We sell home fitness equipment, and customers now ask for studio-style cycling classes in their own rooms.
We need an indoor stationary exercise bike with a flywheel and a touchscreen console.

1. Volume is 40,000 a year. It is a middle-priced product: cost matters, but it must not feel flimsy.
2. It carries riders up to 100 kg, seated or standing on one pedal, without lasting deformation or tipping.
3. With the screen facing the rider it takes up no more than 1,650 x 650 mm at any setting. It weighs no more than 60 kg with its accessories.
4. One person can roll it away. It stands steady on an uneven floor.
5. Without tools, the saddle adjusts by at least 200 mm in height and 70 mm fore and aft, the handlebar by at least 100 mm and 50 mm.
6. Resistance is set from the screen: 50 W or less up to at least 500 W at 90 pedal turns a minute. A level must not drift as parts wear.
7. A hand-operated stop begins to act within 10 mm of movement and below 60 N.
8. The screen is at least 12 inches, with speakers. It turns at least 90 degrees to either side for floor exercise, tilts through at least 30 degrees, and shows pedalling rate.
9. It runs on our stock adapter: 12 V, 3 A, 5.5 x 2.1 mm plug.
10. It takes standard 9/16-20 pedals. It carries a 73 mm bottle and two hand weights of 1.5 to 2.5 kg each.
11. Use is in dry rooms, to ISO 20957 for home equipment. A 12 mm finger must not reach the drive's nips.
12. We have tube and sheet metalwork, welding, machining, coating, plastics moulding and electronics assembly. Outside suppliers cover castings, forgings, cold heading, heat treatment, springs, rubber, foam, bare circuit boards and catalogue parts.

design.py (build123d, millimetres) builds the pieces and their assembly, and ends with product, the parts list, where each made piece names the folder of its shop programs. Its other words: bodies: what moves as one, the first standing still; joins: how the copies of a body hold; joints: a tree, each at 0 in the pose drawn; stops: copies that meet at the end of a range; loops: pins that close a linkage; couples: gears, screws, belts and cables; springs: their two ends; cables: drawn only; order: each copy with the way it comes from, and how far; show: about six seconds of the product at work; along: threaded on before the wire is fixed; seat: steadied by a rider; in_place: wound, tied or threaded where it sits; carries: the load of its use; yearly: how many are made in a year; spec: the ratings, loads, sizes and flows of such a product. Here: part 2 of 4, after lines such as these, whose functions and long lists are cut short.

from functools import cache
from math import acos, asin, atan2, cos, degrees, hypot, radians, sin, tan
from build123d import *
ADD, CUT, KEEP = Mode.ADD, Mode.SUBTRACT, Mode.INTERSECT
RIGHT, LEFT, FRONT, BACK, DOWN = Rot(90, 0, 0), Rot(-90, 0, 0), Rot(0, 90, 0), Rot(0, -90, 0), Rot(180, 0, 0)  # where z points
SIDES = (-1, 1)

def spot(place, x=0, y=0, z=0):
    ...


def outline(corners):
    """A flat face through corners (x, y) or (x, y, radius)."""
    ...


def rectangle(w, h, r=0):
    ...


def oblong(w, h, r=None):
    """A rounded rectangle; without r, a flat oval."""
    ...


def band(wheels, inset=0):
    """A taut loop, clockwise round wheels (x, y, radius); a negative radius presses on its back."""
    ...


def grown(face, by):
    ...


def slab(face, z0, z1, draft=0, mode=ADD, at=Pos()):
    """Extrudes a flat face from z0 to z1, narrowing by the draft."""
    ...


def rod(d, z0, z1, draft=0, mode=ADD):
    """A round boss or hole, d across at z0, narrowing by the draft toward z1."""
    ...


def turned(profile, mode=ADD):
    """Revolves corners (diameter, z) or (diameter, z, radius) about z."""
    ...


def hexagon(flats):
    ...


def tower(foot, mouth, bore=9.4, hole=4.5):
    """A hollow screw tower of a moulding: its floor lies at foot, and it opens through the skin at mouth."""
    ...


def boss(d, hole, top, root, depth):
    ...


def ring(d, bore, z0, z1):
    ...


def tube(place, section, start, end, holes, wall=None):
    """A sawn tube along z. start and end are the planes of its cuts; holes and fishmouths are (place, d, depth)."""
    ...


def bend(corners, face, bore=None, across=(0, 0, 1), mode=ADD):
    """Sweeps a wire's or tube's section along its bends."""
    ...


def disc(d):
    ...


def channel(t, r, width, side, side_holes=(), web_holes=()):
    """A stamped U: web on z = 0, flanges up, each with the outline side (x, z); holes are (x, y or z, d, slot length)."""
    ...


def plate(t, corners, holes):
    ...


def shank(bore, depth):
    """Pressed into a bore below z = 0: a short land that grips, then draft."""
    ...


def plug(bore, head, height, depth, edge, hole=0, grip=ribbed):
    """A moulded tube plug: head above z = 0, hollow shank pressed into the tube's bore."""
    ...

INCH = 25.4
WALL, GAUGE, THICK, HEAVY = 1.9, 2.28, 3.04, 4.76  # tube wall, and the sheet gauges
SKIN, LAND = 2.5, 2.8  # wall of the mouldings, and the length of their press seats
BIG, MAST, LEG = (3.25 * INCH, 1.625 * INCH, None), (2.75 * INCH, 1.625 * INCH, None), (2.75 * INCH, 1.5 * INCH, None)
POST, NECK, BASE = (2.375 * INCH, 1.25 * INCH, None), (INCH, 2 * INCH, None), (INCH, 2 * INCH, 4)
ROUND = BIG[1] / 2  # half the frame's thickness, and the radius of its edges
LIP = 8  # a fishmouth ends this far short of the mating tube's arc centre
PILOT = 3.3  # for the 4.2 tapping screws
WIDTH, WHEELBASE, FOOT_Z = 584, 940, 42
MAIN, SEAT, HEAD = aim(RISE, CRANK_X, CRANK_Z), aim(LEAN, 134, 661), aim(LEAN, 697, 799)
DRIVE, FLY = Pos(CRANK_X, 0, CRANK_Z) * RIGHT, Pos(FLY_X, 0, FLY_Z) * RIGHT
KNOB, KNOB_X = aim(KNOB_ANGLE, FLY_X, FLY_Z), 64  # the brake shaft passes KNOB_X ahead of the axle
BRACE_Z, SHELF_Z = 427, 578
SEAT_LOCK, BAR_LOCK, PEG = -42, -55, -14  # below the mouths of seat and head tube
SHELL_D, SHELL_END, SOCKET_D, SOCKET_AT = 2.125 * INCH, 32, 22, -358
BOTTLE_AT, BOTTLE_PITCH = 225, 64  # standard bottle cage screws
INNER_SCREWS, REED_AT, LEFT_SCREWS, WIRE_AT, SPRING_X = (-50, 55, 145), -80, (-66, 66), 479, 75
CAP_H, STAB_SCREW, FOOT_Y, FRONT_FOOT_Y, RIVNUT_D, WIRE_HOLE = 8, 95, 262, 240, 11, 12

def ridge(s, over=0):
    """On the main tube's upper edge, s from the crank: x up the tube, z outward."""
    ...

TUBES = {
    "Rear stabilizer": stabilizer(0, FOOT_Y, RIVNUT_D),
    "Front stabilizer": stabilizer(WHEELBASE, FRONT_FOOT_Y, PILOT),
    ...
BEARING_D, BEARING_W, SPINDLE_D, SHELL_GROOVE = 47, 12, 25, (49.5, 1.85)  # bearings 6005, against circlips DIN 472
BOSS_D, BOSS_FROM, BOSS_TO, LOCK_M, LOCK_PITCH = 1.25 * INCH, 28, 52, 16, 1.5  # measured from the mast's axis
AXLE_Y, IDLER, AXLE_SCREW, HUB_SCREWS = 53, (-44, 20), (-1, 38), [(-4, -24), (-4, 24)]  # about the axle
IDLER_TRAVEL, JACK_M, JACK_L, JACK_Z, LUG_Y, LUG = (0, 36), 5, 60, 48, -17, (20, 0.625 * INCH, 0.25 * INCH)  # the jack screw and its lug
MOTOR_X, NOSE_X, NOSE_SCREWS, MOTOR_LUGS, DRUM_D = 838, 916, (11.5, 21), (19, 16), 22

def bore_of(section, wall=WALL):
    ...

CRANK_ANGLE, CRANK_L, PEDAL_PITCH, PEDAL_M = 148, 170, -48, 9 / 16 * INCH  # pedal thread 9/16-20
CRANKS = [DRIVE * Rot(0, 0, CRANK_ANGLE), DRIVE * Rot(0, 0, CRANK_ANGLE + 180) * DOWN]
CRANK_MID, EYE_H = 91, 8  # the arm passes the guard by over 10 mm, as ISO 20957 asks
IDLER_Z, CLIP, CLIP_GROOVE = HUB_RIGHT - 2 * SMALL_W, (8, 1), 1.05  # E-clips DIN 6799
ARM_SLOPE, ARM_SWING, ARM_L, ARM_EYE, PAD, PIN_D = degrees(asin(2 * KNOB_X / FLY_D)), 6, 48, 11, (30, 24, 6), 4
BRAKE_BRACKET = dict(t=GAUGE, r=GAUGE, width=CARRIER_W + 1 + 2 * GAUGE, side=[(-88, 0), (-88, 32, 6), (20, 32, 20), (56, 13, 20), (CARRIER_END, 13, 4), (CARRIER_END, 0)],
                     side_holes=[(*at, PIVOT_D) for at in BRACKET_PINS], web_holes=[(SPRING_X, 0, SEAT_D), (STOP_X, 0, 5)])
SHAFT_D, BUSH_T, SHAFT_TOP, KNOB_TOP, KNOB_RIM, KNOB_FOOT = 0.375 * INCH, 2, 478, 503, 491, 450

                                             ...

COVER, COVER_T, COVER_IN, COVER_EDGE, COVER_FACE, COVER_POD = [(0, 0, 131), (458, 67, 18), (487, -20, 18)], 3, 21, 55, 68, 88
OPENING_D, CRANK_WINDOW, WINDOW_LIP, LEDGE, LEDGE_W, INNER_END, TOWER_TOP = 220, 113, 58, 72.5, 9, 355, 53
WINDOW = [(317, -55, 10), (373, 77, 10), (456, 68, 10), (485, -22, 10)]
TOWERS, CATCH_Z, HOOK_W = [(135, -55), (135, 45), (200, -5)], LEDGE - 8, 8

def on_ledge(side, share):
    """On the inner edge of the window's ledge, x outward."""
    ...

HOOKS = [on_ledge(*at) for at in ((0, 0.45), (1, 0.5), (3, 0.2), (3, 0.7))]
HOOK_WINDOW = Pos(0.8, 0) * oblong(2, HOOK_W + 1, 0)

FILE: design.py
def make_pulley_cover():
    with BuildPart() as p:
        face, bead, d, hole = COVER_FACE, COVER_FACE - COVER_T, OPENING_D, CRANK_WINDOW
        turned([(d + 6, face), (d + 6, face + 1.5), (188, face + 5), (hole + 1, face + 5, 2), (hole, WINDOW_LIP), (hole + 4, WINDOW_LIP), (hole + 5, face + 2.6), (187, face + 2.6),
                (d - 4.6, face - 0.2), (d - 4, bead - 4), (d - 1, bead - 4), (d + 1.5, bead - 0.6), (d + 1.5, bead), (d - 0.2, bead), (d - 0.2, face)])
    return p.part


VENT, VENT_PITCH, VENT_SLOPE = (6, 2.4), (8.6, 6.2), 8


def make_hub_cover():
    """Vented plate over the axle nut and the idler's slot. Four hooks hold it, and let go when it is prised."""
    field = Face(grown(outline(WINDOW), -LEDGE_W).outer_wire())
    grid = [(Rot(0, 0, VENT_SLOPE) * Pos((i + j % 2 / 2) * VENT_PITCH[0], j * VENT_PITCH[1])).position + Vector(*WINDOW[0][:2]) for i in range(24) for j in range(24)]
    vents = [v for v in grid if field.is_inside(v) and v.X > 345 + 0.42 * (v.Y + 45) and min((v - at.position).length for at in HOOKS) > 9]
    with BuildPart() as p:
        slab(Face(grown(outline(WINDOW), -0.2).outer_wire(), [(Pos(v) * Rot(0, 0, VENT_SLOPE) * oblong(*VENT, 0)).outer_wire() for v in vents]), LEDGE, LEDGE + SKIN)
        slab(Pos(LEDGE_W, 0) * oblong(5, 14, 1), LEDGE, LEDGE + SKIN, mode=CUT, at=on_ledge(0, 0.6))  # notch to prise it by
        hook = [(-0.2, LEDGE), (-0.1, CATCH_Z), (0.7, CATCH_Z - 0.8), (-0.5, CATCH_Z - 3.5), (-1.3, CATCH_Z - 3.5), (-1.5, LEDGE)]
        for at in HOOKS:
            slab(HOOK_WINDOW, LEDGE, LEDGE + SKIN, mode=CUT, at=at)
            slab(outline(hook), -HOOK_W / 2, HOOK_W / 2, at=at * RIGHT)
    return p.part


def tray(wheels, z0, z1, screws, hole=0):
    with BuildPart() as p:
        slab(Face(band(wheels)), z0, z1, 8)
        fillet(p.faces().sort_by(Axis.Z)[-1].edges(), 4)
        slab(Face(band(wheels, SKIN)), z0, z1 - SKIN, 8, CUT)
        if hole:
            rod(hole, z0, z1, mode=CUT)
        with Locations(*screws):
            tower(z0, z1)
    return p.part


LEFT_CRANK_COVER = dict(wheels=[(-72, 0, 21), (0, 4, 38), (72, 0, 21), (0, -4, 38)], z0=ROUND, z1=42, screws=[(s, 0) for s in LEFT_SCREWS], hole=SPINDLE_D + 4)
LEFT_HUB_COVER = dict(wheels=[(-18, -24, 14), (-18, 24, 14), (24, 24, 14), (12, -24, 14)], z0=AXLE_Y + HEAVY, z1=75, screws=HUB_SCREWS)


def make_left_crank_cover(): return tray(**LEFT_CRANK_COVER)
def make_left_hub_cover(): return tray(**LEFT_HUB_COVER)


# ---------------------------------------------------------------- brake cover and motor cover
BRAKE_BACK, BRAKE_TOP, BRAKE_HALF, BRAKE_RIM = 591, -48, 23.5, 164
CREASES = [((524, 25.5, 506), (706, 24.6, 654)), ((579, 30, 481), (756, 38, 553))]  # the skirt flares between these lines
BRAKE_HEM, BRAKE_FRONT = [(425, 510), (474, 462), (518, 463), (585, 447)], [(-16, -302), (-36.5, -205), (-36.5, -125), (-28, -106), (-14, -97), (-14, 0)]


def flank(a, b, c, wall):
    """Keeps what lies inside the plane through three points, and inside its mirror image."""
    for s in SIDES:
        p, q, r = (Vector(x, s * (y - wall), z) for x, y, z in (a, b, c))
        normal = (q - p).cross(r - p)
        split(bisect_by=Plane(p, z_dir=normal * (-s if normal.Y > 0 else s)))


@cache
def brake_cover_body(wall):
    pull, (upper, lower) = Plane(KNOB).z_dir, CREASES
    low, high = spot(ridge(150, SKIN - wall)), spot(ridge(500, SKIN - wall))
    knee = low + (high - low) * ((BRAKE_BACK + wall - low.X) / (high.X - low.X))
    with BuildPart() as skirt:
        slab(outline([(upper[0][0] - 60, upper[0][2] - 42), (upper[1][0] + 100, upper[1][2] + 88), (850, 380), (upper[0][0] - 60, 380)]), -60, 60, at=RIGHT)
        flank(*upper, lower[1], wall)
        flank(*lower, Vector(lower[0]) + pull * 100 - Vector(0, 1.5, 0), wall)
    with BuildPart() as p:
        slab(outline([(low.X, low.Z), (knee.X, knee.Z, 30 + wall), (knee.X, 850), (850, 850), (850, 370), (low.X, 370)]), -40, 40, at=RIGHT)
        flank(spot(KNOB, 0, BRAKE_HALF, 440), spot(KNOB, 100, BRAKE_HALF, 440), spot(KNOB, 0, BRAKE_HALF + 1.2, 340), wall)
        fillet([e for e in p.edges() if abs((e % 0.5).Y) < 0.1 and e.center().X < 700 and 440 < e.center().Z < 800], 21 - wall)
        split(bisect_by=Plane(HEAD * Pos(0, 0, BRAKE_TOP - wall)), keep=Keep.BOTTOM)
        if not wall:
            chamfer(p.faces().sort_by(Axis(HEAD))[-1].edges(), 2)
        add(skirt.part)
    with BuildPart() as placed, Locations(KNOB.inverse()):
        add(p.part)
    return placed.part


def make_brake_cover():
    with BuildPart() as p:
        add(brake_cover_body(0))
        add(brake_cover_body(SKIN), mode=CUT)
        slab(outline([*BRAKE_HEM, *[tuple(spot(HEAD, n, 0, s))[::2] for n, s in BRAKE_FRONT], (425, 800)]), -60, 60, mode=KEEP, at=KNOB.inverse() * RIGHT)
        split(bisect_by=Plane.XY.offset(BRAKE_RIM))
        slab(oblong(MAST[0] + 1, MAST[1] + 0.6), BRAKE_TOP - 6, BRAKE_TOP + 5, mode=CUT, at=KNOB.inverse() * HEAD)
        with Locations((KNOB_X, 0, 0)):
            rod(SHAFT_D + 4, 420, 450, mode=CUT)
        with Locations(*[Pos(spot(KNOB.inverse() * ridge(BOTTLE_AT + s, SKIN / 2))) for s in (0, BOTTLE_PITCH)]):
            rod(6.6, -6, 6, mode=CUT)
    return p.part


# x, top, half width of the top band, half width of the sides, height of the side crease
NOSE_ROWS = [(765, 676, 22, 42, 572), (800, 669, 21.5, 41, 574), (840, 654, 20, 38, 577), (878, 630, 17.5, 31, 580), (NOSE_X, 594, 12, 16, 583)]
NOSE_HEM, NOSE_BACK = [(760, 531), (845, 534), (NOSE_X + 1, 548)], MAST[0] / 2 + 1.5
NOSE = Plane((NOSE_X, 0, SHELF_Z), (0, 1, 0), (1, 0, 0)).location


@cache
def motor_cover_body(wall):
    sections = []
    for x, top, band_y, side_y, crease in NOSE_ROWS:
        at = lambda y, z: Vector(y, z - SHELF_Z, x - NOSE_X - wall)
        top, band_y, side_y, edges = top - wall, band_y - wall / 2, side_y - wall, []
        for s in SIDES:
            edges += [Edge.make_line(at(s * side_y, 500 + (x - NOSE_X) / 20), at(s * side_y, crease)),
                      Edge.make_bezier(at(s * side_y, crease), at(s * (side_y - 1), top - (top - crease) / 6), at(s * band_y, top))]
        edges += [Edge.make_line(edges[1] @ 1, edges[3] @ 1), Edge.make_line(edges[0] @ 0, edges[2] @ 0)]
        sections.append(Face(Wire(edges)))
    with BuildPart() as p:
        loft(sections)
        if not wall:
            slab(outline([*NOSE_HEM, (NOSE_X + 1, 740), (760, 740)]), -60, 60, mode=KEEP, at=NOSE.inverse() * RIGHT)
    return p.part


def make_motor_cover():
    with BuildPart() as p:
        add(motor_cover_body(0))
        add(motor_cover_body(SKIN), mode=CUT)
        split(bisect_by=Plane(NOSE.inverse() * HEAD * Pos(NOSE_BACK, 0, 0) * FRONT))
        with Locations(*[(0, -z) for z in NOSE_SCREWS]):
            rod(4.5, 1, -SKIN - 1, mode=CUT)
    return p.part


# ---------------------------------------------------------------- posts, locks and slides
SLEEVE_L, SLEEVE_RIM, SLEEVE_PLAY, POST_FOOT_H, HOLE_PITCH, PIN_TIP = 80, 3, 0.7, 3.5, 25, 10
SEAT_RAIL_Z, BAR_RAIL_Z, SEAT_POST_FOOT, BAR_POST_FOOT, HEAD_T = 846, 891, -245, -216, 6.35
FOOT_PIN = Pos(12, POST[1] / 2, -6) * LEFT  # across the post, in the foot's frame


def post(mast, rail_z, foot, lock, steps):
    holes = [(mast * Pos(POST[0] / 2, 0, lock + k * HOLE_PITCH) * FRONT, PIN_TIP + 0.5, 6) for k in steps]
    holes.append((mast * Pos(0, 0, foot + POST_FOOT_H) * DOWN * FOOT_PIN, PIN_D, POST[1] + 3))
    return dict(place=mast, section=POST, start=mast * Pos(0, 0, foot + POST_FOOT_H), end=Pos(0, 0, rail_z - HEAD_T), holes=holes)


TUBES["Seat post"] = post(SEAT, SEAT_RAIL_Z, SEAT_POST_FOOT, SEAT_LOCK, range(-6, 5))
TUBES["Bar post"] = post(HEAD, BAR_RAIL_Z, BAR_POST_FOOT, BAR_LOCK, range(-5, 1))  # at its lowest, the lock's handle still swings under the slide's lever


def make_seat_post(): return tube(**TUBES["Seat post"])
def make_bar_post(): return tube(**TUBES["Bar post"])


POST_FOOT = (MAST[0] - 2 * WALL - 0.6, MAST[1] - 2 * WALL - 0.6)


def foot_moulding(): return plug(bore_of(POST), oblong(*POST_FOOT), POST_FOOT_H, 12, 1, hole=16, grip=shank)


def make_post_foot():  # second bearing of a post, and its stop both ways
    with BuildPart() as p:
        add(foot_moulding())
        with Locations(FOOT_PIN):
            rod(PIN_D, 0, -POST[1], mode=CUT)
    return p.part


def sleeve_core():
    """The bore, the slot for the lock pin, and the reliefs that let the pegs spring in."""
    with BuildPart() as p:
        bore = Pos(SLEEVE_PLAY / 2 - 0.05, 0) * oblong(POST[0] + SLEEVE_PLAY, POST[1] + SLEEVE_PLAY)  # the lock presses the post to the rear
        slab(grown(bore, (SLEEVE_L + SLEEVE_RIM) * tan(radians(0.55))), -SLEEVE_L, SLEEVE_RIM, 0.55)
        slab(oblong(18, POST[1] + 3.4, 0), -SLEEVE_L, SLEEVE_RIM, 0.55)
        slab(Pos(MAST[0] / 2 - 5, 0) * oblong(14, LOCK_M + 3, 0), -SLEEVE_L, SEAT_LOCK + 10, 0.55)
    return p.part


def make_post_sleeve():
    with BuildPart() as p:
        slab(bore_of(MAST), 0, -SLEEVE_L)
        slab(oblong(MAST[0] + 2, MAST[1] + 2), 0, SLEEVE_RIM)
        for turn in (RIGHT, LEFT):
            with Locations(Pos(0, 0, PEG) * turn):
                rod(5.2, ROUND - WALL, ROUND - WALL + 0.8, 25)
        add(sleeve_core(), mode=CUT)
    return p.part


# Height lock, measured from the mast's axis. A sprung pin carries the post, and the barrel round it screws the post tight.
# The handle sits on the pin and turns the barrel by its head; while the pin stands on the post's wall, it rides off that head and can't tighten.
PIN_SEAT, PIN_REACH, PIN_PULL, PIN_BACK, PIN_GUIDE, PIN_STEM = POST[0] / 2, 10, 11, 42, 7.6, 6.5
BARREL_NECK, BARREL_FLOOR, BARREL_END, BARREL_HEAD, BARREL_FLATS, BARREL_GRIP = 62, 68, 72, 26.5, 24, 6
HANDLE_FROM, HANDLE_TO, HANDLE_L, HANDLE_D, PIN_TAP = 53, 96, 58, 33, 9
HANDLE_WAIST, HANDLE_GRIP = HANDLE_TO - 16, [(4, 0, 12), (HANDLE_L, 0, 10)]
LOCK_PIN = [(0, PIN_SEAT - PIN_REACH), (PIN_TIP - 2, PIN_SEAT - PIN_REACH), (PIN_TIP, PIN_SEAT - PIN_REACH + 1.5), (PIN_TIP, PIN_BACK), (PIN_GUIDE, PIN_BACK),
            (PIN_GUIDE, BARREL_FLOOR - PIN_PULL), (PIN_STEM, BARREL_FLOOR - PIN_PULL), (PIN_STEM, BARREL_END), (0, BARREL_END)]
LOCK_SPRING = dict(wire=0.8, outer=9.6, active_coils=7, free_length=36, fitted_length=BARREL_FLOOR - PIN_BACK)


def make_lock_spring(): return spring(**LOCK_SPRING)


def make_lock_pin():
    with BuildPart() as p:
        turned(LOCK_PIN)
        rod(4, BARREL_END - PIN_TAP, BARREL_END, mode=CUT)
        rod(3.3, BARREL_END - PIN_TAP - 2, BARREL_END, mode=CUT)
    return p.part


def make_lock_barrel():
    with BuildPart() as p:
        rod(BARREL_HEAD, BARREL_NECK, BARREL_END)
        slab(hexagon(BARREL_FLATS), BARREL_NECK, BARREL_END, mode=KEEP)
        rod(LOCK_M, PIN_SEAT, BARREL_NECK)
        rod(PIN_TIP + 0.2, PIN_SEAT, BARREL_FLOOR, mode=CUT)
        rod(PIN_STEM + 0.3, BARREL_FLOOR, BARREL_END, mode=CUT)
    return p.part


def make_lock_handle():
    socket = BARREL_END - BARREL_GRIP
    with BuildPart() as room:
        rod(HANDLE_D, HANDLE_FROM, socket)
        slab(hexagon(BARREL_FLATS + 0.4), socket, HANDLE_TO, 0.55)
        turned([(0, HANDLE_FROM), (HANDLE_D - 4.6, HANDLE_FROM), (HANDLE_D - 6, HANDLE_TO - SKIN, 2.5), (0, HANDLE_TO - SKIN)], KEEP)
    with BuildPart() as p:
        slab(Face(band(HANDLE_GRIP)), HANDLE_WAIST, HANDLE_TO - 1, 4)
        fillet(p.faces().sort_by(Axis.Z)[-1].edges(), 5)
        slab((Face(band(HANDLE_GRIP, SKIN)) - disc(HANDLE_D)).face(), HANDLE_WAIST, HANDLE_TO - 1.5 - SKIN, 4, CUT)
        turned([(0, HANDLE_FROM), (HANDLE_D - 0.8, HANDLE_FROM), (HANDLE_D, HANDLE_WAIST), (HANDLE_D - 1, HANDLE_TO, 5), (0, HANDLE_TO)])
        add(room.part, mode=CUT)
        tower(BARREL_END, HANDLE_TO)
    return p.part


RAIL_W, RAIL_SIDE, RAIL_H, SLIT, LINER, LINER_FOOT, CARRIAGE_L = 50, 14, 27, 11, 2.8, 2, 110
RAIL_TOP = RAIL_W / 2 - (RAIL_H - RAIL_SIDE)
CARRIAGE_H, CARRIAGE_UNDER, CARRIAGE_GAP = RAIL_H + LINER + THICK, 0.6 + THICK, 43
ALONG = Plane.YZ.location
# Rails and carriages are measured from the lever's screw
SEAT_SLIDE, BAR_SLIDE = Pos(-44, 0, SEAT_RAIL_Z), Pos(765, 0, BAR_RAIL_Z)
SEAT_RAIL, BAR_RAIL, SEAT_REACH, BAR_REACH, SEAT_CARRIAGE, BAR_CARRIAGE = (-48, 151), (-132, 75), (-35, 40), (-30, 35), -17, -75
SIDE_HOLE, TAB_SCREW, RAIL_SLOT, CARRIAGE_HOLE = (50, 8.2, 5), 22, 8.5, 9
SNAP_HOLE = (10, 8.8, 5.5)  # for the end caps: from the rail's end, height, diameter


def house(out=0, under=0):
    """Corners of the rail's section, moved outward."""
    shift = out * tan(radians(22.5))
    half = [(RAIL_W / 2 + out, -under), (RAIL_W / 2 + out, RAIL_SIDE + shift), (RAIL_TOP + shift, RAIL_H + out)]
    return half + [(-y, z) for y, z in half[::-1]]


def house_face(out, under, r):
    return outline([(*c, r) for c in house(out, under)])


def rolled(out, under, gap, x0, x1):
    slab(house_face(out, under, 2 * THICK), x0, x1, at=ALONG)
    slab(house_face(out - THICK, under - THICK, THICK), x0, x1, mode=CUT, at=ALONG)
    slab(oblong(400, gap, 0), -under, THICK - under, mode=CUT)


def rail(ends, reach):
    with BuildPart() as p:
        rolled(0, 0, SLIT, *ends)
        slab(Pos(sum(reach) / 2, 0) * oblong(reach[1] - reach[0] + 8, RAIL_SLOT), RAIL_H - THICK, RAIL_H, mode=CUT)
        with Locations(*[Pos(x, 0, SNAP_HOLE[1]) * RIGHT for x in (ends[0] + SNAP_HOLE[0], ends[1] - SNAP_HOLE[0])]):
            rod(SNAP_HOLE[2], -RAIL_W, RAIL_W, mode=CUT)
    return p.part


BEAD = 3  # the carriage's lips pass this weld on each side of the post's head

POST_HEAD = dict(t=HEAD_T, corners=[(x + 39, y, r) for x, y, r in rectangle(78, CARRIAGE_GAP - 2 * BEAD - 2, 3)], holes=[(34, 0, 15)])  # from the rail's end


def make_post_head(): return plate(**POST_HEAD)  # leads the post's moment into the rail's side walls
def make_seat_rail(): return rail(SEAT_RAIL, SEAT_REACH)

def make_bar_rail(): return rail(BAR_RAIL, BAR_REACH)


def slope(side, x):
    """On the middle of a carriage's sloping face, z outward."""
    (y0, z0), (y1, z1) = house(LINER + THICK)[1:3]
    return Pos(x, side * (y0 + y1) / 2, (z0 + z1) / 2) * Rot(-45 * side, 0, 0)


def carriage(x0, tapped):
    with BuildPart() as p:
        rolled(LINER + THICK, CARRIAGE_UNDER, CARRIAGE_GAP, x0, x0 + CARRIAGE_L)
        rod(CARRIAGE_HOLE, RAIL_H, CARRIAGE_H, mode=CUT)
        with Locations(Pos(x0 + SIDE_HOLE[0], 0, SIDE_HOLE[1]) * RIGHT):
            rod(SIDE_HOLE[2], -40, 40, mode=CUT)
        for s in SIDES * tapped:
            with Locations(slope(s, TAB_SCREW)):
                rod(5, 0, -THICK, mode=CUT)
    return p.part


def make_seat_carriage(): return carriage(SEAT_CARRIAGE, True)
def make_bar_carriage(): return carriage(BAR_CARRIAGE, False)


def liner(x0, tapped):
    with BuildPart() as p:
        for out, play, r, mode in ((LINER, -0.15, THICK, ADD), (0, 0.35, 2 * THICK, CUT)):  # it bears on the rail's top and slopes
            (y, _), (_, shoulder), (top, h) = house(out)[:3]
            half = [(y + play + 0.15, LINER_FOOT), (y + play, shoulder - play, r), (top, h, r)]
            slab(outline(half + [(-c[0], *c[1:]) for c in half[::-1]]), x0, x0 + CARRIAGE_L, mode=mode, at=ALONG)
        slab(Pos(x0 + CARRIAGE_L / 2, 0) * oblong(CARRIAGE_L, 80, 0), LINER_FOOT, 40, 1, KEEP)
        rod(8.5, RAIL_H - 1, CARRIAGE_H, mode=CUT)
        for s in SIDES * tapped:
            with Locations(Pos(spot(slope(s, TAB_SCREW), z=-THICK - 0.8))):
                rod(8, -10, 10, mode=CUT)
    return p.part


def make_seat_liner(): return liner(SEAT_CARRIAGE, True)
def make_bar_liner(): return liner(BAR_CARRIAGE, False)


RAIL_CAP, CAP_WALL, CORD_Z, CORD_HOLE = 16, THICK + 1.6, 9.5, 9.5


def rail_cap_body(wall):
    with BuildPart() as p:
        slab(house_face(-wall, -wall, 2 * THICK - wall), 0, RAIL_CAP - wall, 1)
        split(bisect_by=Plane(Pos(0, RAIL_H - 1.4 * wall, 3) * Rot(-45, 0, 0)), keep=Keep.BOTTOM)
    return p.part


def latched(bore, depth):
    """A free shank, and two sprung tongues whose noses catch in the rail's sides."""
    (at, height, _), wall = SNAP_HOLE, RAIL_W / 2 - THICK
    slab(grown(bore, -0.15), 0, -depth, 1)
    slab(Pos(0, height) * oblong(RAIL_W, 6, 0), 0, -depth, mode=CUT)
    tongue = [(wall - 1.35, 0.5), (wall - 0.15, 0.5), (wall - 0.15, 2 - at), (wall + 1.7, 2 - at), (wall + 1.7, 1 - at), (wall - 0.15, -2 - at), (wall - 1.35, -2 - at)]
    for s in SIDES:
        slab(outline([(s * x, z) for x, z in tongue]), -height - 1.7, 1.7 - height, at=RIGHT)


def make_rail_cap():
    with BuildPart() as p:
        add(rail_cap_body(0))
        latched(house_face(-THICK, -THICK, THICK), 7)
        slab(house_face(-THICK - 1.4, -THICK - 1.4, 0.9), -7, 0.5, 1, CUT)
        add(rail_cap_body(CAP_WALL), mode=CUT)
    return p.part


def make_cord_cap():  # the cord leaves the handlebar's rail through it
    with BuildPart() as p:
        add(make_rail_cap())
        with Locations((0, CORD_Z + 1)):
            rod(CORD_HOLE, 0, RAIL_CAP, -1, CUT)
    return p.part


def make_flat_cap(): return plug(house_face(-THICK, -THICK, THICK), house_face(0, 0, 2 * THICK), 3, 7, 1, grip=latched)


CLAMP_PLATE, LEVER_SCREW, NUT_THREAD, SEAT_LEVER, BAR_LEVER = (CARRIAGE_GAP - 2, 8.5), 50, 16, 200, -115  # the seat's lever swings behind the post, between the hand weights


def make_clamp_plate():  # takes the lever's force out to the rail's side walls
    return ring(*CLAMP_PLATE, 0, HEAVY)


def make_lever():
    with BuildPart() as p:
        turned([(0, LEVER_SCREW), (8, LEVER_SCREW), (8, 0), (14, 0), (14, -8), (19, -8), (21, -30, 2), (9, -30), (9, -33), (0, -33)])
        slab(outline([(4, -14), (72, -36, 2), (72, -43, 2), (50, -38), (4, -29)]), -6, 6, at=RIGHT)
    return p.part


def make_closed_nut():
    with BuildPart() as p:
        turned([(8, 0), (14, 0), (14, NUT_THREAD + 3, 4), (0, NUT_THREAD + 3), (0, NUT_THREAD + 0.5), (8, NUT_THREAD + 0.5)])
    return p.part


# ---------------------------------------------------------------- saddle
SADDLE, STUB_D, STUB_TOP, SADDLE_RAIL_Y, SADDLE_RAIL_Z, SADDLE_WIRE = Pos(13, 0, 954), 0.875 * INCH, -18, 22, -30, 5 / 16 * INCH  # 8 mm saddle rails, 44 apart
RIM = [(-101, 0), (-105, 30), (-102, 60), (-88, 90), (-55, 106), (-25, 95), (5, 64), (45, 37), (95, 24), (135, 20), (149, 12), (153, 0)]
CROWN = [(-78, 0), (-83, 25), (-86, 48), (-78, 66), (-55, 74), (-30, 62), (0, 39), (45, 20), (95, 11), (125, 8), (134, 5), (137, 0)]
TUBES["Saddle stub"] = dict(place=SADDLE, section=(STUB_D, STUB_D, None), wall=HEAVY, start=SEAT_SLIDE * Pos(0, 0, CARRIAGE_H), end=SADDLE * Pos(0, 0, STUB_TOP), holes=[])
SHELL_RIM, PAD_H, PAD_FALL, NOSE_UP = -10, 28, 0.05, Rot(0, -2.5, 0)
HIDE, HEM, SEAM = 1, -5, (0.2, 0.003)  # the cover: thickness, lower edge, and height and fall of its seam
SHELL_T, SOCKET, BRIDGE_X, LOOP_X, LOOP_R, CLAMP_X, CLAMP_Z, CLAMP_D = 4, (-62, 42), 56, 120, 12, -22, -39, 32
SOCKET_PLAY = 1.6  # across the saddle, for the spread of the rail's ends
LOOP_Z, CLAMP_HALF = -SHELL_T - SADDLE_WIRE / 2, SADDLE_RAIL_Y - SADDLE_WIRE / 2
# One wire: from a socket under each sit bone, through the clamp, up to a loop under the nose
RAIL_HALF = [(*SOCKET, -SHELL_T), (*SOCKET, SADDLE_RAIL_Z, 12), (-42, SADDLE_RAIL_Y, SADDLE_RAIL_Z, 12), (20, SADDLE_RAIL_Y, SADDLE_RAIL_Z, 30), (92, LOOP_R, LOOP_Z, 30),
             (LOOP_X + LOOP_R, LOOP_R, LOOP_Z, LOOP_R)]
SADDLE_RAIL = RAIL_HALF + [(c[0], -c[1], *c[2:]) for c in RAIL_HALF[::-1]]
LOOP_SCREW = NOSE_UP * Pos(LOOP_X, 0, -SHELL_T - SADDLE_WIRE) * DOWN
CLAMP_SIDES = [NOSE_UP * Pos(CLAMP_X, 0, CLAMP_Z) * turn for turn in (RIGHT, Rot(0, 0, 180) * RIGHT)]


def saddle_section(inward, z, fall=0, less=0):
    half = [Vector(*a) + (Vector(*b) - Vector(*a)) * inward for a, b in zip(RIM, CROWN)]
    loop = half + [Vector(p.X, -p.Y) for p in half[-2:0:-1]]
    loop = [p + ((p - a).normalized() + (b - p).normalized()).normalized().rotate(Axis.Z, -90) * less for a, p, b in zip(loop[-1:] + loop, loop, loop[1:] + loop)]
    steps = [(Vector(*a) - Vector(*b)).length for a, b in zip(RIM, RIM[1:])]
    steps += steps[::-1]
    return Face(Wire([Edge.make_spline([(p.X, p.Y, z - fall * p.X) for p in loop], periodic=True, parameters=[sum(steps[:k]) for k in range(len(steps) + 1)])]))


@cache
def saddle_body(under):
    """The saddle from its hem up, this far under its surface. The seat's panel stands proud at a seam, which runs out toward the nose."""
    rows = ((0.15, 0.42, 20), (0.4, 0.72, 42), (0.68, 0.9, 60), (1, 1, 72))  # inward, height, lean of the flank
    with BuildPart() as p:
        loft([saddle_section(0, HEM, 0, under), saddle_section(0.025, 0, 0, under),
              *[saddle_section(inward, PAD_H * h - under * sin(radians(lean)), PAD_FALL * h, under * cos(radians(lean))) for inward, h, lean in rows]])
        extrude(saddle_section(1, PAD_H + SEAM[0] - under, PAD_FALL + SEAM[1], 1 + under), 3, (0, 0, -1))
        with Locations(Pos(0, 0, PAD_H) * Rot(0, degrees(atan2(PAD_FALL, 1)), 0) * Pos(10, 0, 596.5) * RIGHT):
            Torus(588, 12 + under, mode=CUT)
    return p.part


def make_saddle_pad():
    with BuildPart() as p:
        add(saddle_body(HIDE))
        split(bisect_by=Plane.XY)
    return p.part


def make_saddle_cover():
    with BuildPart() as p:
        add(saddle_body(0))
        add(saddle_body(HIDE), mode=CUT)
    return p.part


def make_saddle_shell():
    with BuildPart() as p:
        loft([saddle_section(0, SHELL_RIM, 0, HIDE + 0.1), saddle_section(0.04, 0, 0, HIDE + 0.1)])
        loft([saddle_section(0, SHELL_RIM, 0, HIDE + SHELL_T), saddle_section(0.03, -SHELL_T, 0, HIDE + SHELL_T)], mode=CUT)
        for y, x, length, foot in ((0, 10, 190, -13), *[(s * SADDLE_RAIL_Y, -3, 118, -15) for s in SIDES]):
            slab(Pos(x, y) * oblong(length, 3.2, 0), -SHELL_T, foot, 1)
        for x, t, span, deep, foot in ((SOCKET[0], 4, 204, 170, -15), (SOCKET[0] + 20, 4, 201, 170, -15), (BRIDGE_X, 4.8, 59, 46, -18)):  # from rim to rim, deeper in the middle
            slab(Pos(x, 0) * oblong(t - 0.6, span, 0), -SHELL_T, SHELL_RIM + 1, 1)
            slab(Pos(x, 0) * oblong(t, deep, 0), -SHELL_T, foot, 1)
        for at in [Pos(SOCKET[0], s * SOCKET[1]) for s in SIDES]:
            slab(oblong(16, 16 + SOCKET_PLAY), -SHELL_T, -18, 1, at=at)
            slab(oblong(SADDLE_WIRE + 0.4, SADDLE_WIRE + 0.4 + SOCKET_PLAY), -18, -SHELL_T, 0.55, CUT, at)
        with Locations((LOOP_X, 0)):
            boss(9, PILOT, -SHELL_T - SADDLE_WIRE, -SHELL_T, 9)
        for s in SIDES:  # seats of the bridge on the rising wire
            bend([(x, s * y, z) for x, y, z, _ in RAIL_HALF[3:5]], disc(SADDLE_WIRE - 0.02), mode=CUT)
    return p.part


def make_saddle_stub(): return tube(**TUBES["Saddle stub"])


def make_saddle_rail():
    with BuildPart() as p:
        bend(SADDLE_RAIL, disc(SADDLE_WIRE))
    return p.part


def make_saddle_clamp():
    with BuildPart() as p:
        rod(STUB_D + 6, -46, STUB_TOP + 2)
        with Locations(CLAMP_SIDES[0]):
            rod(CLAMP_D, -CLAMP_HALF, CLAMP_HALF)
            rod(8, -CLAMP_HALF - 20, CLAMP_HALF + 20)
        rod(STUB_D - 0.08, -60, STUB_TOP, mode=CUT)
    return p.part


def make_clamp_cheek():
    with BuildPart() as p:
        add(ring(CLAMP_D, 8.2, 0, SADDLE_WIRE + 3))
        slab(Pos(SADDLE_RAIL_Z - CLAMP_Z, -0.04) * oblong(SADDLE_WIRE - 0.08, 2 * SADDLE_WIRE), -CLAMP_D, CLAMP_D, mode=CUT, at=ALONG)
    return p.part


# ---------------------------------------------------------------- hand weights and bottle holder
WEIGHTS, WEIGHT_Y, WEIGHT_L, WEIGHT_HEAD, WEIGHT_FLATS, WEIGHT_GRIP, WEIGHT_COLLAR = SEAT_SLIDE * Pos(-173, 0, 66) * Rot(0, 31, 0), 64, 214, 42, 55, 28, 6
REST_WIRE, REST_R, TAB = 0.25 * INCH, 10, (-12, 30, 16)
CRADLE_R = (WEIGHT_GRIP + REST_WIRE) / 2
CRADLES = (WEIGHT_HEAD + WEIGHT_COLLAR + REST_WIRE / 2 * tan(radians(22.5)), 126)
REST_TAB = dict(t=THICK, corners=[(x, y * TAB[2] / 2, 3) for x, y in ((TAB[0], -1), (TAB[1], -1), (TAB[1], 1), (TAB[0], 1))], holes=[(TAB_SCREW, 0, 5.5)])


def make_hand_weight():
    with BuildPart() as p:
        for x in (0, WEIGHT_L - WEIGHT_HEAD):
            loft([ALONG * Pos(0, 0, x + z) * hexagon(WEIGHT_FLATS - less) for z, less in ((0, 12), (7, 0), (WEIGHT_HEAD - 7, 0), (WEIGHT_HEAD, 12))], ruled=True)
            for s in SIDES:
                for face, way in ((x, -1), (x + WEIGHT_HEAD, 1)):
                    slab(outline([(face, 0), (face - way, s * 40), (face + way, s * 40)]), -40, 40, mode=CUT, at=RIGHT)
        end = [(0, WEIGHT_HEAD - 2), (WEIGHT_GRIP + 2 * WEIGHT_COLLAR + 4, WEIGHT_HEAD - 2), (WEIGHT_GRIP, WEIGHT_HEAD + WEIGHT_COLLAR)]
        revolve(outline([(x, d / 2) for d, x in end] + [(WEIGHT_L - x, d / 2) for d, x in end[::-1]]), Axis.X)
    return p.part


def rest_path():
    """From a tab on the carriage round both cradles of one weight, across, and back the same way."""
    at = lambda x, y, z, r: (*spot(SEAT_SLIDE.inverse() * WEIGHTS, x, WEIGHT_Y + y, z), r)
    (rear, front), r = CRADLES, CRADLE_R
    x, y, z = spot(slope(1, TAB_SCREW - 12), z=2 * THICK + REST_WIRE / 2)
    half = [(x, y, z), (TAB[0] - 8, y, z, REST_R), at(front, -r, 28, REST_R), at(front, -r, -r, r), at(front, r, -r, r), at(front, r, 24, REST_R),
            at(rear, r, 24, REST_R), at(rear, r, -r, r), at(rear, -r, -r, r), at(rear, -r, 24, REST_R)]
    return half + [(c[0], -c[1], *c[2:]) for c in half[::-1]]


def make_weight_rest():
    with BuildPart() as p:
        bend(rest_path(), disc(REST_WIRE))
    return p.part


def make_rest_tab(): return plate(**REST_TAB)
def make_rest_pad(): return plate(THICK, REST_TAB["corners"], [(TAB_SCREW, 0, 5)])  # lengthens the carriage's threads


BOTTLE, CAGE_WIRE, CAGE_Y = ridge(BOTTLE_AT, SKIN), 4.5, 9
CAGE_Z = WALL + CAGE_WIRE / 2
CAGE = [(3, -CAGE_Y, CAGE_Z), (88, -CAGE_Y, CAGE_Z, 20), (134, -17, 16, 13), (134, 17, 16, 13), (88, CAGE_Y, CAGE_Z, 20), (-26, CAGE_Y, CAGE_Z, 8), (-26, 33, 70, 8), (60, 33, 70, 8),
        (62, 0, 102, 30), (60, -33, 70, 8), (-26, -33, 70, 8), (-26, -CAGE_Y, CAGE_Z, 8), (-3, -CAGE_Y, CAGE_Z)]  # for a 73 mm bottle
CAGE_STRAP = dict(t=WALL, corners=rectangle(20, 24, 2), holes=[(0, 0, 5.5)])


def make_bottle_holder():
    with BuildPart() as p:
        bend(CAGE, disc(CAGE_WIRE))
    return p.part


def make_holder_strap(): return plate(**CAGE_STRAP)


# ---------------------------------------------------------------- handlebar and neck
GRIP_D, GRIP_R, DROOP, LOOP_RISE, LOOP_TAPER = 1.5 * INCH, 2.75 * INCH, 8, 36, 8.5
BAR = BAR_SLIDE * Pos(-64, 0, CARRIAGE_H + GRIP_D / 2)
BAR_HALF = [(0, 45, 0, GRIP_R), (0, 224, -179 * tan(radians(DROOP)), GRIP_R), (157, 222, -5, GRIP_R), (259, 207, 74)]
BAR_PATH = [(c[0], -c[1], *c[2:]) for c in BAR_HALF[::-1]] + BAR_HALF
LOOP_ROOT = Pos(BAR_HALF[0][:3]) * Rot(-90 - DROOP, 0, 0) * Pos(0, 0, 43)  # on the bar's axis, z along it
LOOP_TOP = Vector(212, GRIP_R * tan(radians(45 - LOOP_TAPER / 2)), 80)
LOOP_KNEE = spot(Pos(LOOP_TOP) * Rot(0, -LOOP_RISE, 0) * Rot(0, 0, -LOOP_TAPER), -139)
LOOP_START = LOOP_ROOT.position + (LOOP_KNEE - LOOP_ROOT.position).normalized() * LIP
LOOP_HALF = [tuple(LOOP_START), (*LOOP_KNEE, GRIP_R), (*LOOP_TOP, GRIP_R)]
LOOP_PATH = LOOP_HALF + [(c[0], -c[1], *c[2:]) for c in LOOP_HALF[::-1]]
LOOP_MOUTHS = [(turn * LOOP_ROOT * Pos(0, 0, 25), GRIP_D, 50) for turn in (Pos(), Rot(0, 0, 180))]
STEM_END, NECK_X, NECK_H, NECK_R, NECK_SCREWS, NECK_WIRE, NECK_WALL = 35, 304, 158, 3 * INCH, (22, 57), 95, 2.8
NECK_AT = BAR_SLIDE * Pos(STEM_END, 0, CARRIAGE_H + NECK[0] / 2)
NECK_PATH = [(0, 0, 0), (NECK_X, 0, 0, NECK_R), (NECK_X, 0, NECK_H)]
NECK_HOLES = [(Pos(x, 0, -NECK[0] / 2) * DOWN, d, 6) for x, d in (*zip(NECK_SCREWS, (9, 9)), (NECK_WIRE, WIRE_HOLE))]
TONGUE = (-24, 72, 0.875 * INCH, 0.625 * INCH)  # from, to, width, thickness
TUBES["Stem"] = dict(place=NECK_AT * FRONT, section=NECK, wall=NECK_WALL, start=BAR * Pos(LIP + 1, 0, 0) * FRONT, end=NECK_AT * FRONT,
                     holes=[(BAR * Pos(0, -NECK[1] / 2, 0) * RIGHT, GRIP_D, 56), (BAR_SLIDE * Pos(0, 0, CARRIAGE_H) * DOWN, 19, 6)])


def grip_bore(): return disc(GRIP_D - 2 * WALL)
def make_stem(): return tube(**TUBES["Stem"])
def make_bar_plug(): return plug(grip_bore(), disc(GRIP_D), 4, 10, 2)


def make_handlebar():
    with BuildPart() as p:
        bend(BAR_PATH, disc(GRIP_D), grip_bore(), None)
    return p.part


def make_centre_loop():
    with BuildPart() as p:
        bend(LOOP_PATH, disc(GRIP_D), grip_bore(), None)
        for at, d, depth in LOOP_MOUTHS:
            with Locations(at):
                rod(d, 0, -depth, mode=CUT)
    return p.part


GRIP_TAPE = 0.5
BAR_TAPE = [tuple(spot(LOOP_ROOT, z=30)), *BAR_HALF[1:]]  # from the loop's weld to the bar's end
LOOP_TAPE = [tuple(LOOP_KNEE + (LOOP_TOP - LOOP_KNEE) * 0.25), (*LOOP_TOP, GRIP_R)]
LOOP_TAPE = LOOP_TAPE + [(c[0], -c[1], *c[2:]) for c in LOOP_TAPE[::-1]]


def wound(path):
    """Non-slip tape, drawn as one layer round the tube."""
    with BuildPart() as p:
        bend(path, disc(GRIP_D + 2 * GRIP_TAPE), disc(GRIP_D + 0.1), None)
    return p.part


def make_right_tape(): return wound([(c[0], -c[1], *c[2:]) for c in BAR_TAPE])
def make_left_tape(): return wound(BAR_TAPE)
def make_loop_tape(): return wound(LOOP_TAPE)


def make_tongue():
    with BuildPart() as p:
        slab(Pos(sum(TONGUE[:2]) / 2, 0) * oblong(TONGUE[1] - TONGUE[0], TONGUE[2], 0), 0, TONGUE[3])
        with Locations(*[(x, 0) for x in NECK_SCREWS]):
            rod(8, 0, TONGUE[3], mode=CUT)
    return p.part


def make_neck():
    with BuildPart() as p:
        bend(NECK_PATH, oblong(*NECK), bore_of(NECK, NECK_WALL))
        for at, d, depth in NECK_HOLES:
            with Locations(at):
                rod(d, 1, -depth, mode=CUT)
    return p.part


# ---------------------------------------------------------------- console joint
CONSOLE = Pos(979.5, 0, 1225.5) * Rot(0, 11, 0) * Plane((0, 0, 0), (0, -1, 0), (-1, 0, 0)).location  # on the screen: y up, z to the rider
TILT_Y, TILT_Z, BACK_Z, TILT_RANGE = -24, -85, -52, (-20, 15)
SPIGOT = NECK_AT * Pos(NECK_X, 0, NECK_H)
SPIGOT_D, SPIGOT_T, SPIGOT_M, SPIGOT_BORE, SPIGOT_THREAD, SPIGOT_TOP, STOP_R, SWIVEL_H, SWIVEL_D, WASHER_T = 53, 7, 16, 9.5, 39, 64, 19, 28, 26, 3
SWIVEL = SPIGOT * Pos(0, 0, SPIGOT_T + WASHER_T)
TILT = CONSOLE * Pos(0, TILT_Y, TILT_Z) * FRONT
BARREL = tuple(spot(SWIVEL.inverse() * TILT))[::2]
BARREL_D, BARREL_HALF, ARM_HALF, TILT_PEG, TILT_WASHER, BRACKET_SCREWS = 48, 20, 11, 20.3, 1.6, (35, 11)
STOP_D, PEG_D = 5, 6  # of the swivel's pin and the tilt's pegs
STOP_HOLE, SWIVEL_RANGE = STOP_D - 0.03, 180 - degrees(asin((ARM_HALF + STOP_D / 2) / STOP_R))
TILT_EYE = BACK_Z - TILT_Z


def tilt_edge(angle, r, corner):
    """A corner of the bracket's notch, in which the barrel's peg stops the tilt."""
    return r * sin(radians(angle)), TILT_EYE + r * cos(radians(angle)), corner


NOTCH = [s * degrees(asin(PEG_D / 2 / TILT_PEG)) - a for a, s in zip(TILT_RANGE[::-1], SIDES)]
TILT_BRACKET = dict(t=THICK, r=THICK, width=2 * (BARREL_HALF + TILT_WASHER + THICK), side_holes=[(0, TILT_EYE, 8.4)],
                    web_holes=[(s * BRACKET_SCREWS[0], t * BRACKET_SCREWS[1], 4.5) for s in SIDES for t in SIDES] + [(0, 0, 10)],  # the middle one clears the scar of the case's sprue
                    side=[(-45, 0), (-45, 12, 5), (-24, 55, 10), tilt_edge(NOTCH[0], 28, 1.5), tilt_edge(NOTCH[0], 17, 1.5), tilt_edge(NOTCH[1], 17, 1.5), tilt_edge(NOTCH[1], 28, 1.5), (24, 55, 10), (45, 12, 5), (45, 0)])
TILT_MOUNT = CONSOLE * Plane((0, TILT_Y, BACK_Z), (0, 1, 0), (0, 0, -1)).location


def make_tilt_bracket(): return channel(**TILT_BRACKET)


SPIGOT_STEM = [(SPIGOT_M - 2, SPIGOT_TOP), (SPIGOT_M, SPIGOT_TOP - 1), (SPIGOT_M, SPIGOT_T), (SPIGOT_D, SPIGOT_T)]


def make_spigot():
    with BuildPart() as p:
        turned([(SPIGOT_BORE, SPIGOT_TOP), *SPIGOT_STEM, (SPIGOT_D, 0), (SPIGOT_BORE, 0)])
        with Locations((STOP_R, 0, 0)):
            rod(STOP_HOLE, 0, SPIGOT_T, mode=CUT)
    return p.part

def make_swivel_head():
    """A ribbed arm from the hub on the neck to the barrel that the console tilts on."""
    x, z = BARREL
    arm = outline([(-9, 0), (-34, 0.5, 8), (x - 17, z - 8), (x + 15, z - 2), (-17, SWIVEL_H - 1, 6), (-9, SWIVEL_H - 1)])
    pocket = outline([(-8, 4), (-31, 4, 4), (x - 13.5, z - 10), (x + 13.5, z - 10), (-20, SWIVEL_H - 5, 6), (-8, SWIVEL_H - 5)])
    peg = tuple(spot(SWIVEL.inverse() * TILT_MOUNT, 0, 0, TILT_EYE + TILT_PEG))[::2]
    with BuildPart() as p:
        for way in SIDES:
            slab(arm, 0, way * ARM_HALF, 2, at=RIGHT)
            slab(pocket, way * ARM_HALF, way * 2, 3, CUT, RIGHT)
        half = [(8.4, 0), (9.6, BARREL_HALF), (18, BARREL_HALF), (19.5, 2, 1), (BARREL_D - 11.5, 2, 1), (BARREL_D - 10, BARREL_HALF), (BARREL_D - 1, BARREL_HALF), (BARREL_D, 0)]
        with Locations(Pos(x, 0, z) * RIGHT):
            rod(BARREL_D - 4, -BARREL_HALF, BARREL_HALF, mode=CUT)
            with BuildPart(mode=Mode.PRIVATE) as barrel:
                turned(half + [(c[0], -c[1], *c[2:]) for c in half[-2:0:-1]])
            add(barrel.part)
        with Locations(Pos(peg[0], 0, peg[1]) * RIGHT):
            for s in SIDES:
                rod(PEG_D + 0.9, 0, s * (BARREL_HALF + 4.5), 1.2)
        rod(SWIVEL_D, 0, SWIVEL_H)
        rod(SPIGOT_M + 0.03, 0, SWIVEL_H, mode=CUT)
    return p.part


# ---------------------------------------------------------------- console
CASE, FRONT_Z, RIM_Z, SCREEN, SCREEN_Y, BAND_Y = (350, 285, 12), -10, -24, (311, 175), 31, -81
CASE_SCREWS = [(s * 160, y) for s in SIDES for y in (132, -72, -131)]
KEYS, KEY, SPEAKERS, GRILLE_T, GRILLE_EDGE, GRILLE_HOLE, GRILLE_PITCH = [(s * 12, -90) for s in SIDES], (20, 5), [(s * 108, -111) for s in SIDES], 0.61, 3, 3.5, 5.7
BOARD, BOARD_Y, BOARD_Z, BOARD_T, BOARD_SCREWS, SWITCH_H, KEY_TRAVEL = (110, 44), -102, -18, 1.6, (49, 16), 5, 0.25
GRILLE = [(s * (CASE[0] / 2 - GRILLE_EDGE), y, r) for s, y, r in ((-1, BAND_Y - 1.5, 1), (-1, GRILLE_EDGE - CASE[1] / 2, 9), (1, GRILLE_EDGE - CASE[1] / 2, 9), (1, BAND_Y - 1.5, 1))]
KEY_WINDOW = (0, KEYS[0][1], 2 * KEYS[1][0] + KEY[0] + 2, KEY[1] + 2)
BOARD_HOLES = [(s * BOARD_SCREWS[0], t * BOARD_SCREWS[1]) for s in SIDES for t in SIDES]

MOUNT_HOLES = [(s * BRACKET_SCREWS[1], TILT_Y + t * BRACKET_SCREWS[0]) for s in SIDES for t in SIDES]
DISPLAY = (322, 190, 6)  # ribs of the front place it, and posts of the back stand behind its rim
TAPE_T, TAPE_W = 0.8, 4  # the display's foam tape lies in a rebate, and lets the plastic grow on the glass
DISPLAY_POSTS = [(s * 154, SCREEN_Y + y) for s in SIDES for y in (-86, 0, 86)] + [(s * 60, SCREEN_Y + 92) for s in SIDES]
WIRE_Y, KEY_FLANGE = 34, -SKIN - 1.2
PLUGS, PLUG_Y = dict(supply=-38, motor=-24, display=25, reed=38), 15.5  # along the board's upper edge


def make_console_front():
    with BuildPart() as p:
        slab(oblong(*CASE), FRONT_Z, 0, 1)
        chamfer(p.faces().sort_by(Axis.Z)[-1].edges(), 1.5)
        slab(grown(oblong(*CASE), -SKIN), FRONT_Z, -SKIN, 1, CUT)
        slab(Pos(0, SCREEN_Y) * oblong(SCREEN[0] + 2, SCREEN[1] + 2, 1.5), 0, -SKIN, 20, CUT)
        slab(Pos(0, SCREEN_Y) * grown(oblong(*DISPLAY[:2], 2), 0.3), -SKIN, TAPE_T - SKIN, mode=CUT)
        slab(grown(outline(GRILLE), 0.2), 0, -GRILLE_T, mode=CUT)
        slab(Pos(0, BAND_Y + 1) * oblong(CASE[0] + 2, 1.2, 0), 0, -GRILLE_T, mode=CUT)
        for at, size in [(k, (KEY[0] + 0.4, KEY[1] + 0.4)) for k in KEYS] + [(s, (60, 28)) for s in SPEAKERS]:
            slab(Pos(*at) * oblong(*size), 0, -SKIN, mode=CUT)
        with Locations(*[(s * 30, 131) for s in SIDES]):  # microphones
            rod(2.5, 0, -SKIN, mode=CUT)
        for s in SIDES:
            for x, y, w, h in [(s * (DISPLAY[0] / 2 + 1.1), k * 60, 1.5, 20) for k in SIDES] + [(k * 130, s * (DISPLAY[1] / 2 + 1.1), 20, 1.5) for k in SIDES]:
                slab(Pos(x, SCREEN_Y + y) * oblong(w, h, 0), -SKIN, -SKIN - 4.5, 1)
        with Locations(*CASE_SCREWS):
            boss(7, 2.8, FRONT_Z, -SKIN, 8)
        with Locations(*[(x, BOARD_Y + y) for x, y in BOARD_HOLES]):
            boss(6, 2.3, BOARD_Z, -SKIN, 11)
    return p.part


def console_back_body(wall):
    with BuildPart() as p:
        slab(grown(oblong(*CASE), -wall) if wall else oblong(*CASE), FRONT_Z, RIM_Z + wall, 2)
        chamfer(p.faces().sort_by(Axis.Z)[0].edges(), 3 - wall)
        foot, top = Pos(0, -8, RIM_Z + wall) * oblong(296 - 2 * wall, 256 - 2 * wall, 14), Pos(0, -34, BACK_Z + wall) * oblong(170 - 2 * wall, 164 - 2 * wall, 14)
        loft([foot, top], ruled=True)
    return p.part


def make_console_back():
    with BuildPart() as p:
        add(console_back_body(0))
        add(console_back_body(SKIN), mode=CUT)
        with Locations(*CASE_SCREWS):
            tower(FRONT_Z, RIM_Z, 7.4, 3.8)
        with Locations(*DISPLAY_POSTS):
            boss(7, 4, -SKIN - DISPLAY[2], RIM_Z + 1, 13)
        with Locations(*MOUNT_HOLES):
            rod(9.5, BACK_Z + 1, BACK_Z + 16, 1)
            rod(PILOT, BACK_Z, BACK_Z + 14, mode=CUT)
        with Locations((0, WIRE_Y)):
            rod(12, BACK_Z, BACK_Z + SKIN, mode=CUT)
        for s in SIDES:
            for k in range(12):
                slab(Pos(s * 55, 20 - 10 * k) * oblong(36, 3), BACK_Z, BACK_Z + SKIN, mode=CUT)
    return p.part


def grille_holes():
    grid = [((i + j % 2 / 2) * GRILLE_PITCH, BAND_Y - 7 - j * GRILLE_PITCH * 0.9) for i in range(-30, 31) for j in range(10)]
    (edge, bottom, _), (_, key_y, key_w, key_h) = GRILLE[2], KEY_WINDOW
    return [(x, y) for x, y in grid if abs(x) < edge - 3 and edge - abs(x) + y - bottom > 11 and not (abs(x) < key_w / 2 + 3 and abs(y - key_y) < key_h / 2 + 3)]


def make_grille():
    with BuildPart() as p:
        holes = [Wire.make_circle(GRILLE_HOLE / 2, Plane.XY.shift_origin((x, y, 0))) for x, y in grille_holes()]
        extrude(Face(outline(GRILLE).outer_wire(), holes + [Pos(*KEY_WINDOW[:2]) * oblong(*KEY_WINDOW[2:]).outer_wire()]), GRILLE_T, (0, 0, 1), clean=False)
    return p.part


def make_key():
    """Its soft stem takes up the tolerances to the switch, and a hard push."""
    with BuildPart() as p:
        slab(oblong(KEY[0] + 3, KEY[1] + 3), KEY_FLANGE, -SKIN)
        slab(oblong(*KEY), -SKIN, 1.5, 2)
        rod(3.6, KEY_FLANGE, BOARD_Z + SWITCH_H, 1)
    return p.part


def make_board(): return plate(BOARD_T, rectangle(*BOARD), [(*at, 3.2) for at in BOARD_HOLES])


def make_switch():
    with BuildPart() as p:
        slab(oblong(6, 6, 0), 0, 3.5)
        rod(3.6, 2 - KEY_TRAVEL, 3.5, mode=CUT)
    return p.part


def make_display():
    with BuildPart() as p:
        slab(oblong(*DISPLAY[:2], 2), 0, -DISPLAY[2])
        slab(Pos(0, -25) * oblong(170, 100, 4), -DISPLAY[2], -18)
    return p.part


def make_display_tape():
    with BuildPart() as p:
        slab(oblong(*DISPLAY[:2], 2), 0, TAPE_T)
        slab(oblong(DISPLAY[0] - 2 * TAPE_W, DISPLAY[1] - 2 * TAPE_W, 0), 0, TAPE_T, mode=CUT)
    return p.part


def make_speaker():
    with BuildPart() as p:
        slab(oblong(70, 36, 6), 0, -3)
        slab(oblong(62, 30), -3, -9, 40)
        rod(20, -9, -16)
        slab(oblong(58, 26), 0, -6, 45, CUT)
    return p.part


# ---------------------------------------------------------------- standard parts
HEADS = {4: (7.6, 2.2, 2.5), 5: (9.5, 2.75, 3), 8: (14, 4.4, 5), 2.9: (5.5, 2.4, 0), 3.5: (6.6, 2.9, 0), 4.2: (8, 3.5, 0)}


@cache
def screw(d, length):
    """Button head socket screws, and pan head tapping screws."""
    head, height, key = HEADS[d]
    with BuildPart() as p:
        tip = [(d, -length)] if key else [(0.2 * d, -length), (d, 0.8 * d - length)]
        turned([(0, -length), *tip, (d, 0), (head, 0), (head, height * (0.2 if key else 0.55)), (0.75 * head, height, height * 0.6), (0, height)])
        slab(hexagon(key) if key else oblong(d, d / 4, 0), height, height / 2, mode=CUT)
    return p.part


def cap_screw(d, length, head, key):
    with BuildPart() as p:
        turned([(0, -length), (d, -length), (d, 0), (head, 0), (head, d, 0.5), (0, d)])
        slab(hexagon(key), d, d / 2, mode=CUT)
    return p.part


def make_jack_screw():
    with BuildPart() as p:
        rod(JACK_M, 0, -JACK_L)
        slab(hexagon(8), 0, 3.5)
    return p.part


def flat_screw(d, length, head, key):
    with BuildPart() as p:
        turned([(0, -length), (d, -length), (d, (d - head) / 2), (head, 0), (0, 0)])
        slab(hexagon(key), 0, -0.4 * d, mode=CUT)
    return p.part


@cache
def nut(d, flats, height, collar=0, flange=0):
    with BuildPart() as p:
        slab(hexagon(flats), 0, height)
        if collar:
            rod(0.9 * flats, height, height + collar)
        if flange:
            rod(flange, 0, 1.5)
        rod(d, 0, height + collar, mode=CUT)
    return p.part


def open_ring(d, bore, t, gap):
    with BuildPart() as p:
        add(ring(d, bore, 0, t))
        slab(Pos(d / 2, 0) * oblong(d, gap, 0), 0, t, mode=CUT)
    return p.part


def pin(d, length):
    with BuildPart() as p:
        rod(d, 0, length)
    return p.part


PIVOT_GRIP = 40


def make_pivot_pin():
    with BuildPart() as p:
        turned([(0, 2), (10, 2), (10, 0), (6, 0), (6, -PIVOT_GRIP - 3), (0, -PIVOT_GRIP - 3)])
        add(ring(7, 5, -PIVOT_GRIP - 0.74, -PIVOT_GRIP), mode=CUT)
    return p.part


def make_grommet():
    with BuildPart() as p:
        bore, d = WIRE_HOLE - 3.5, WIRE_HOLE
        turned([(bore, 1.5), (d + 4, 1.5, 1), (d + 4, 0), (d, 0), (d, -NECK_WALL), (d + 1.4, -NECK_WALL), (d - 1, -NECK_WALL - 2), (bore, -NECK_WALL - 2)])
    return p.part


def make_socket():
    with BuildPart() as p:
        for turn in (0, 180):  # snap wings
            slab(outline([(9, -WALL - 0.2), (SOCKET_D / 2 + 0.7, -WALL - 0.2), (9, -12)]), -2, 2, at=Rot(0, 0, turn) * RIGHT)
        turned([(0, -18), (SOCKET_D - 1, -18), (SOCKET_D - 0.2, -8), (SOCKET_D - 0.2, 0), (SOCKET_D + 3, 0), (SOCKET_D + 3, 2, 1), (11, 2), (11, 0), (5.6, 0), (5.6, -9), (2.1, -9), (2.1, -1), (0, -1)])
    return p.part


# ---------------------------------------------------------------- the bike
MASTS = [(SEAT, SEAT_LOCK, SEAT_POST_FOOT), (HEAD, BAR_LOCK, BAR_POST_FOOT)]
LOCKS = [mast * Pos(0, 0, lock) * FRONT for mast, lock, _ in MASTS]
SLIDES = [SEAT_SLIDE, BAR_SLIDE]
PEDALS = [crank * Pos(CRANK_L, 0, CRANK_MID + EYE_H) for crank in CRANKS]
IDLER_AT = FLY * Pos(*IDLER, IDLER_Z)
STAB_XS, BRACKET_W = (0, WHEELBASE), BRAKE_BRACKET["width"]
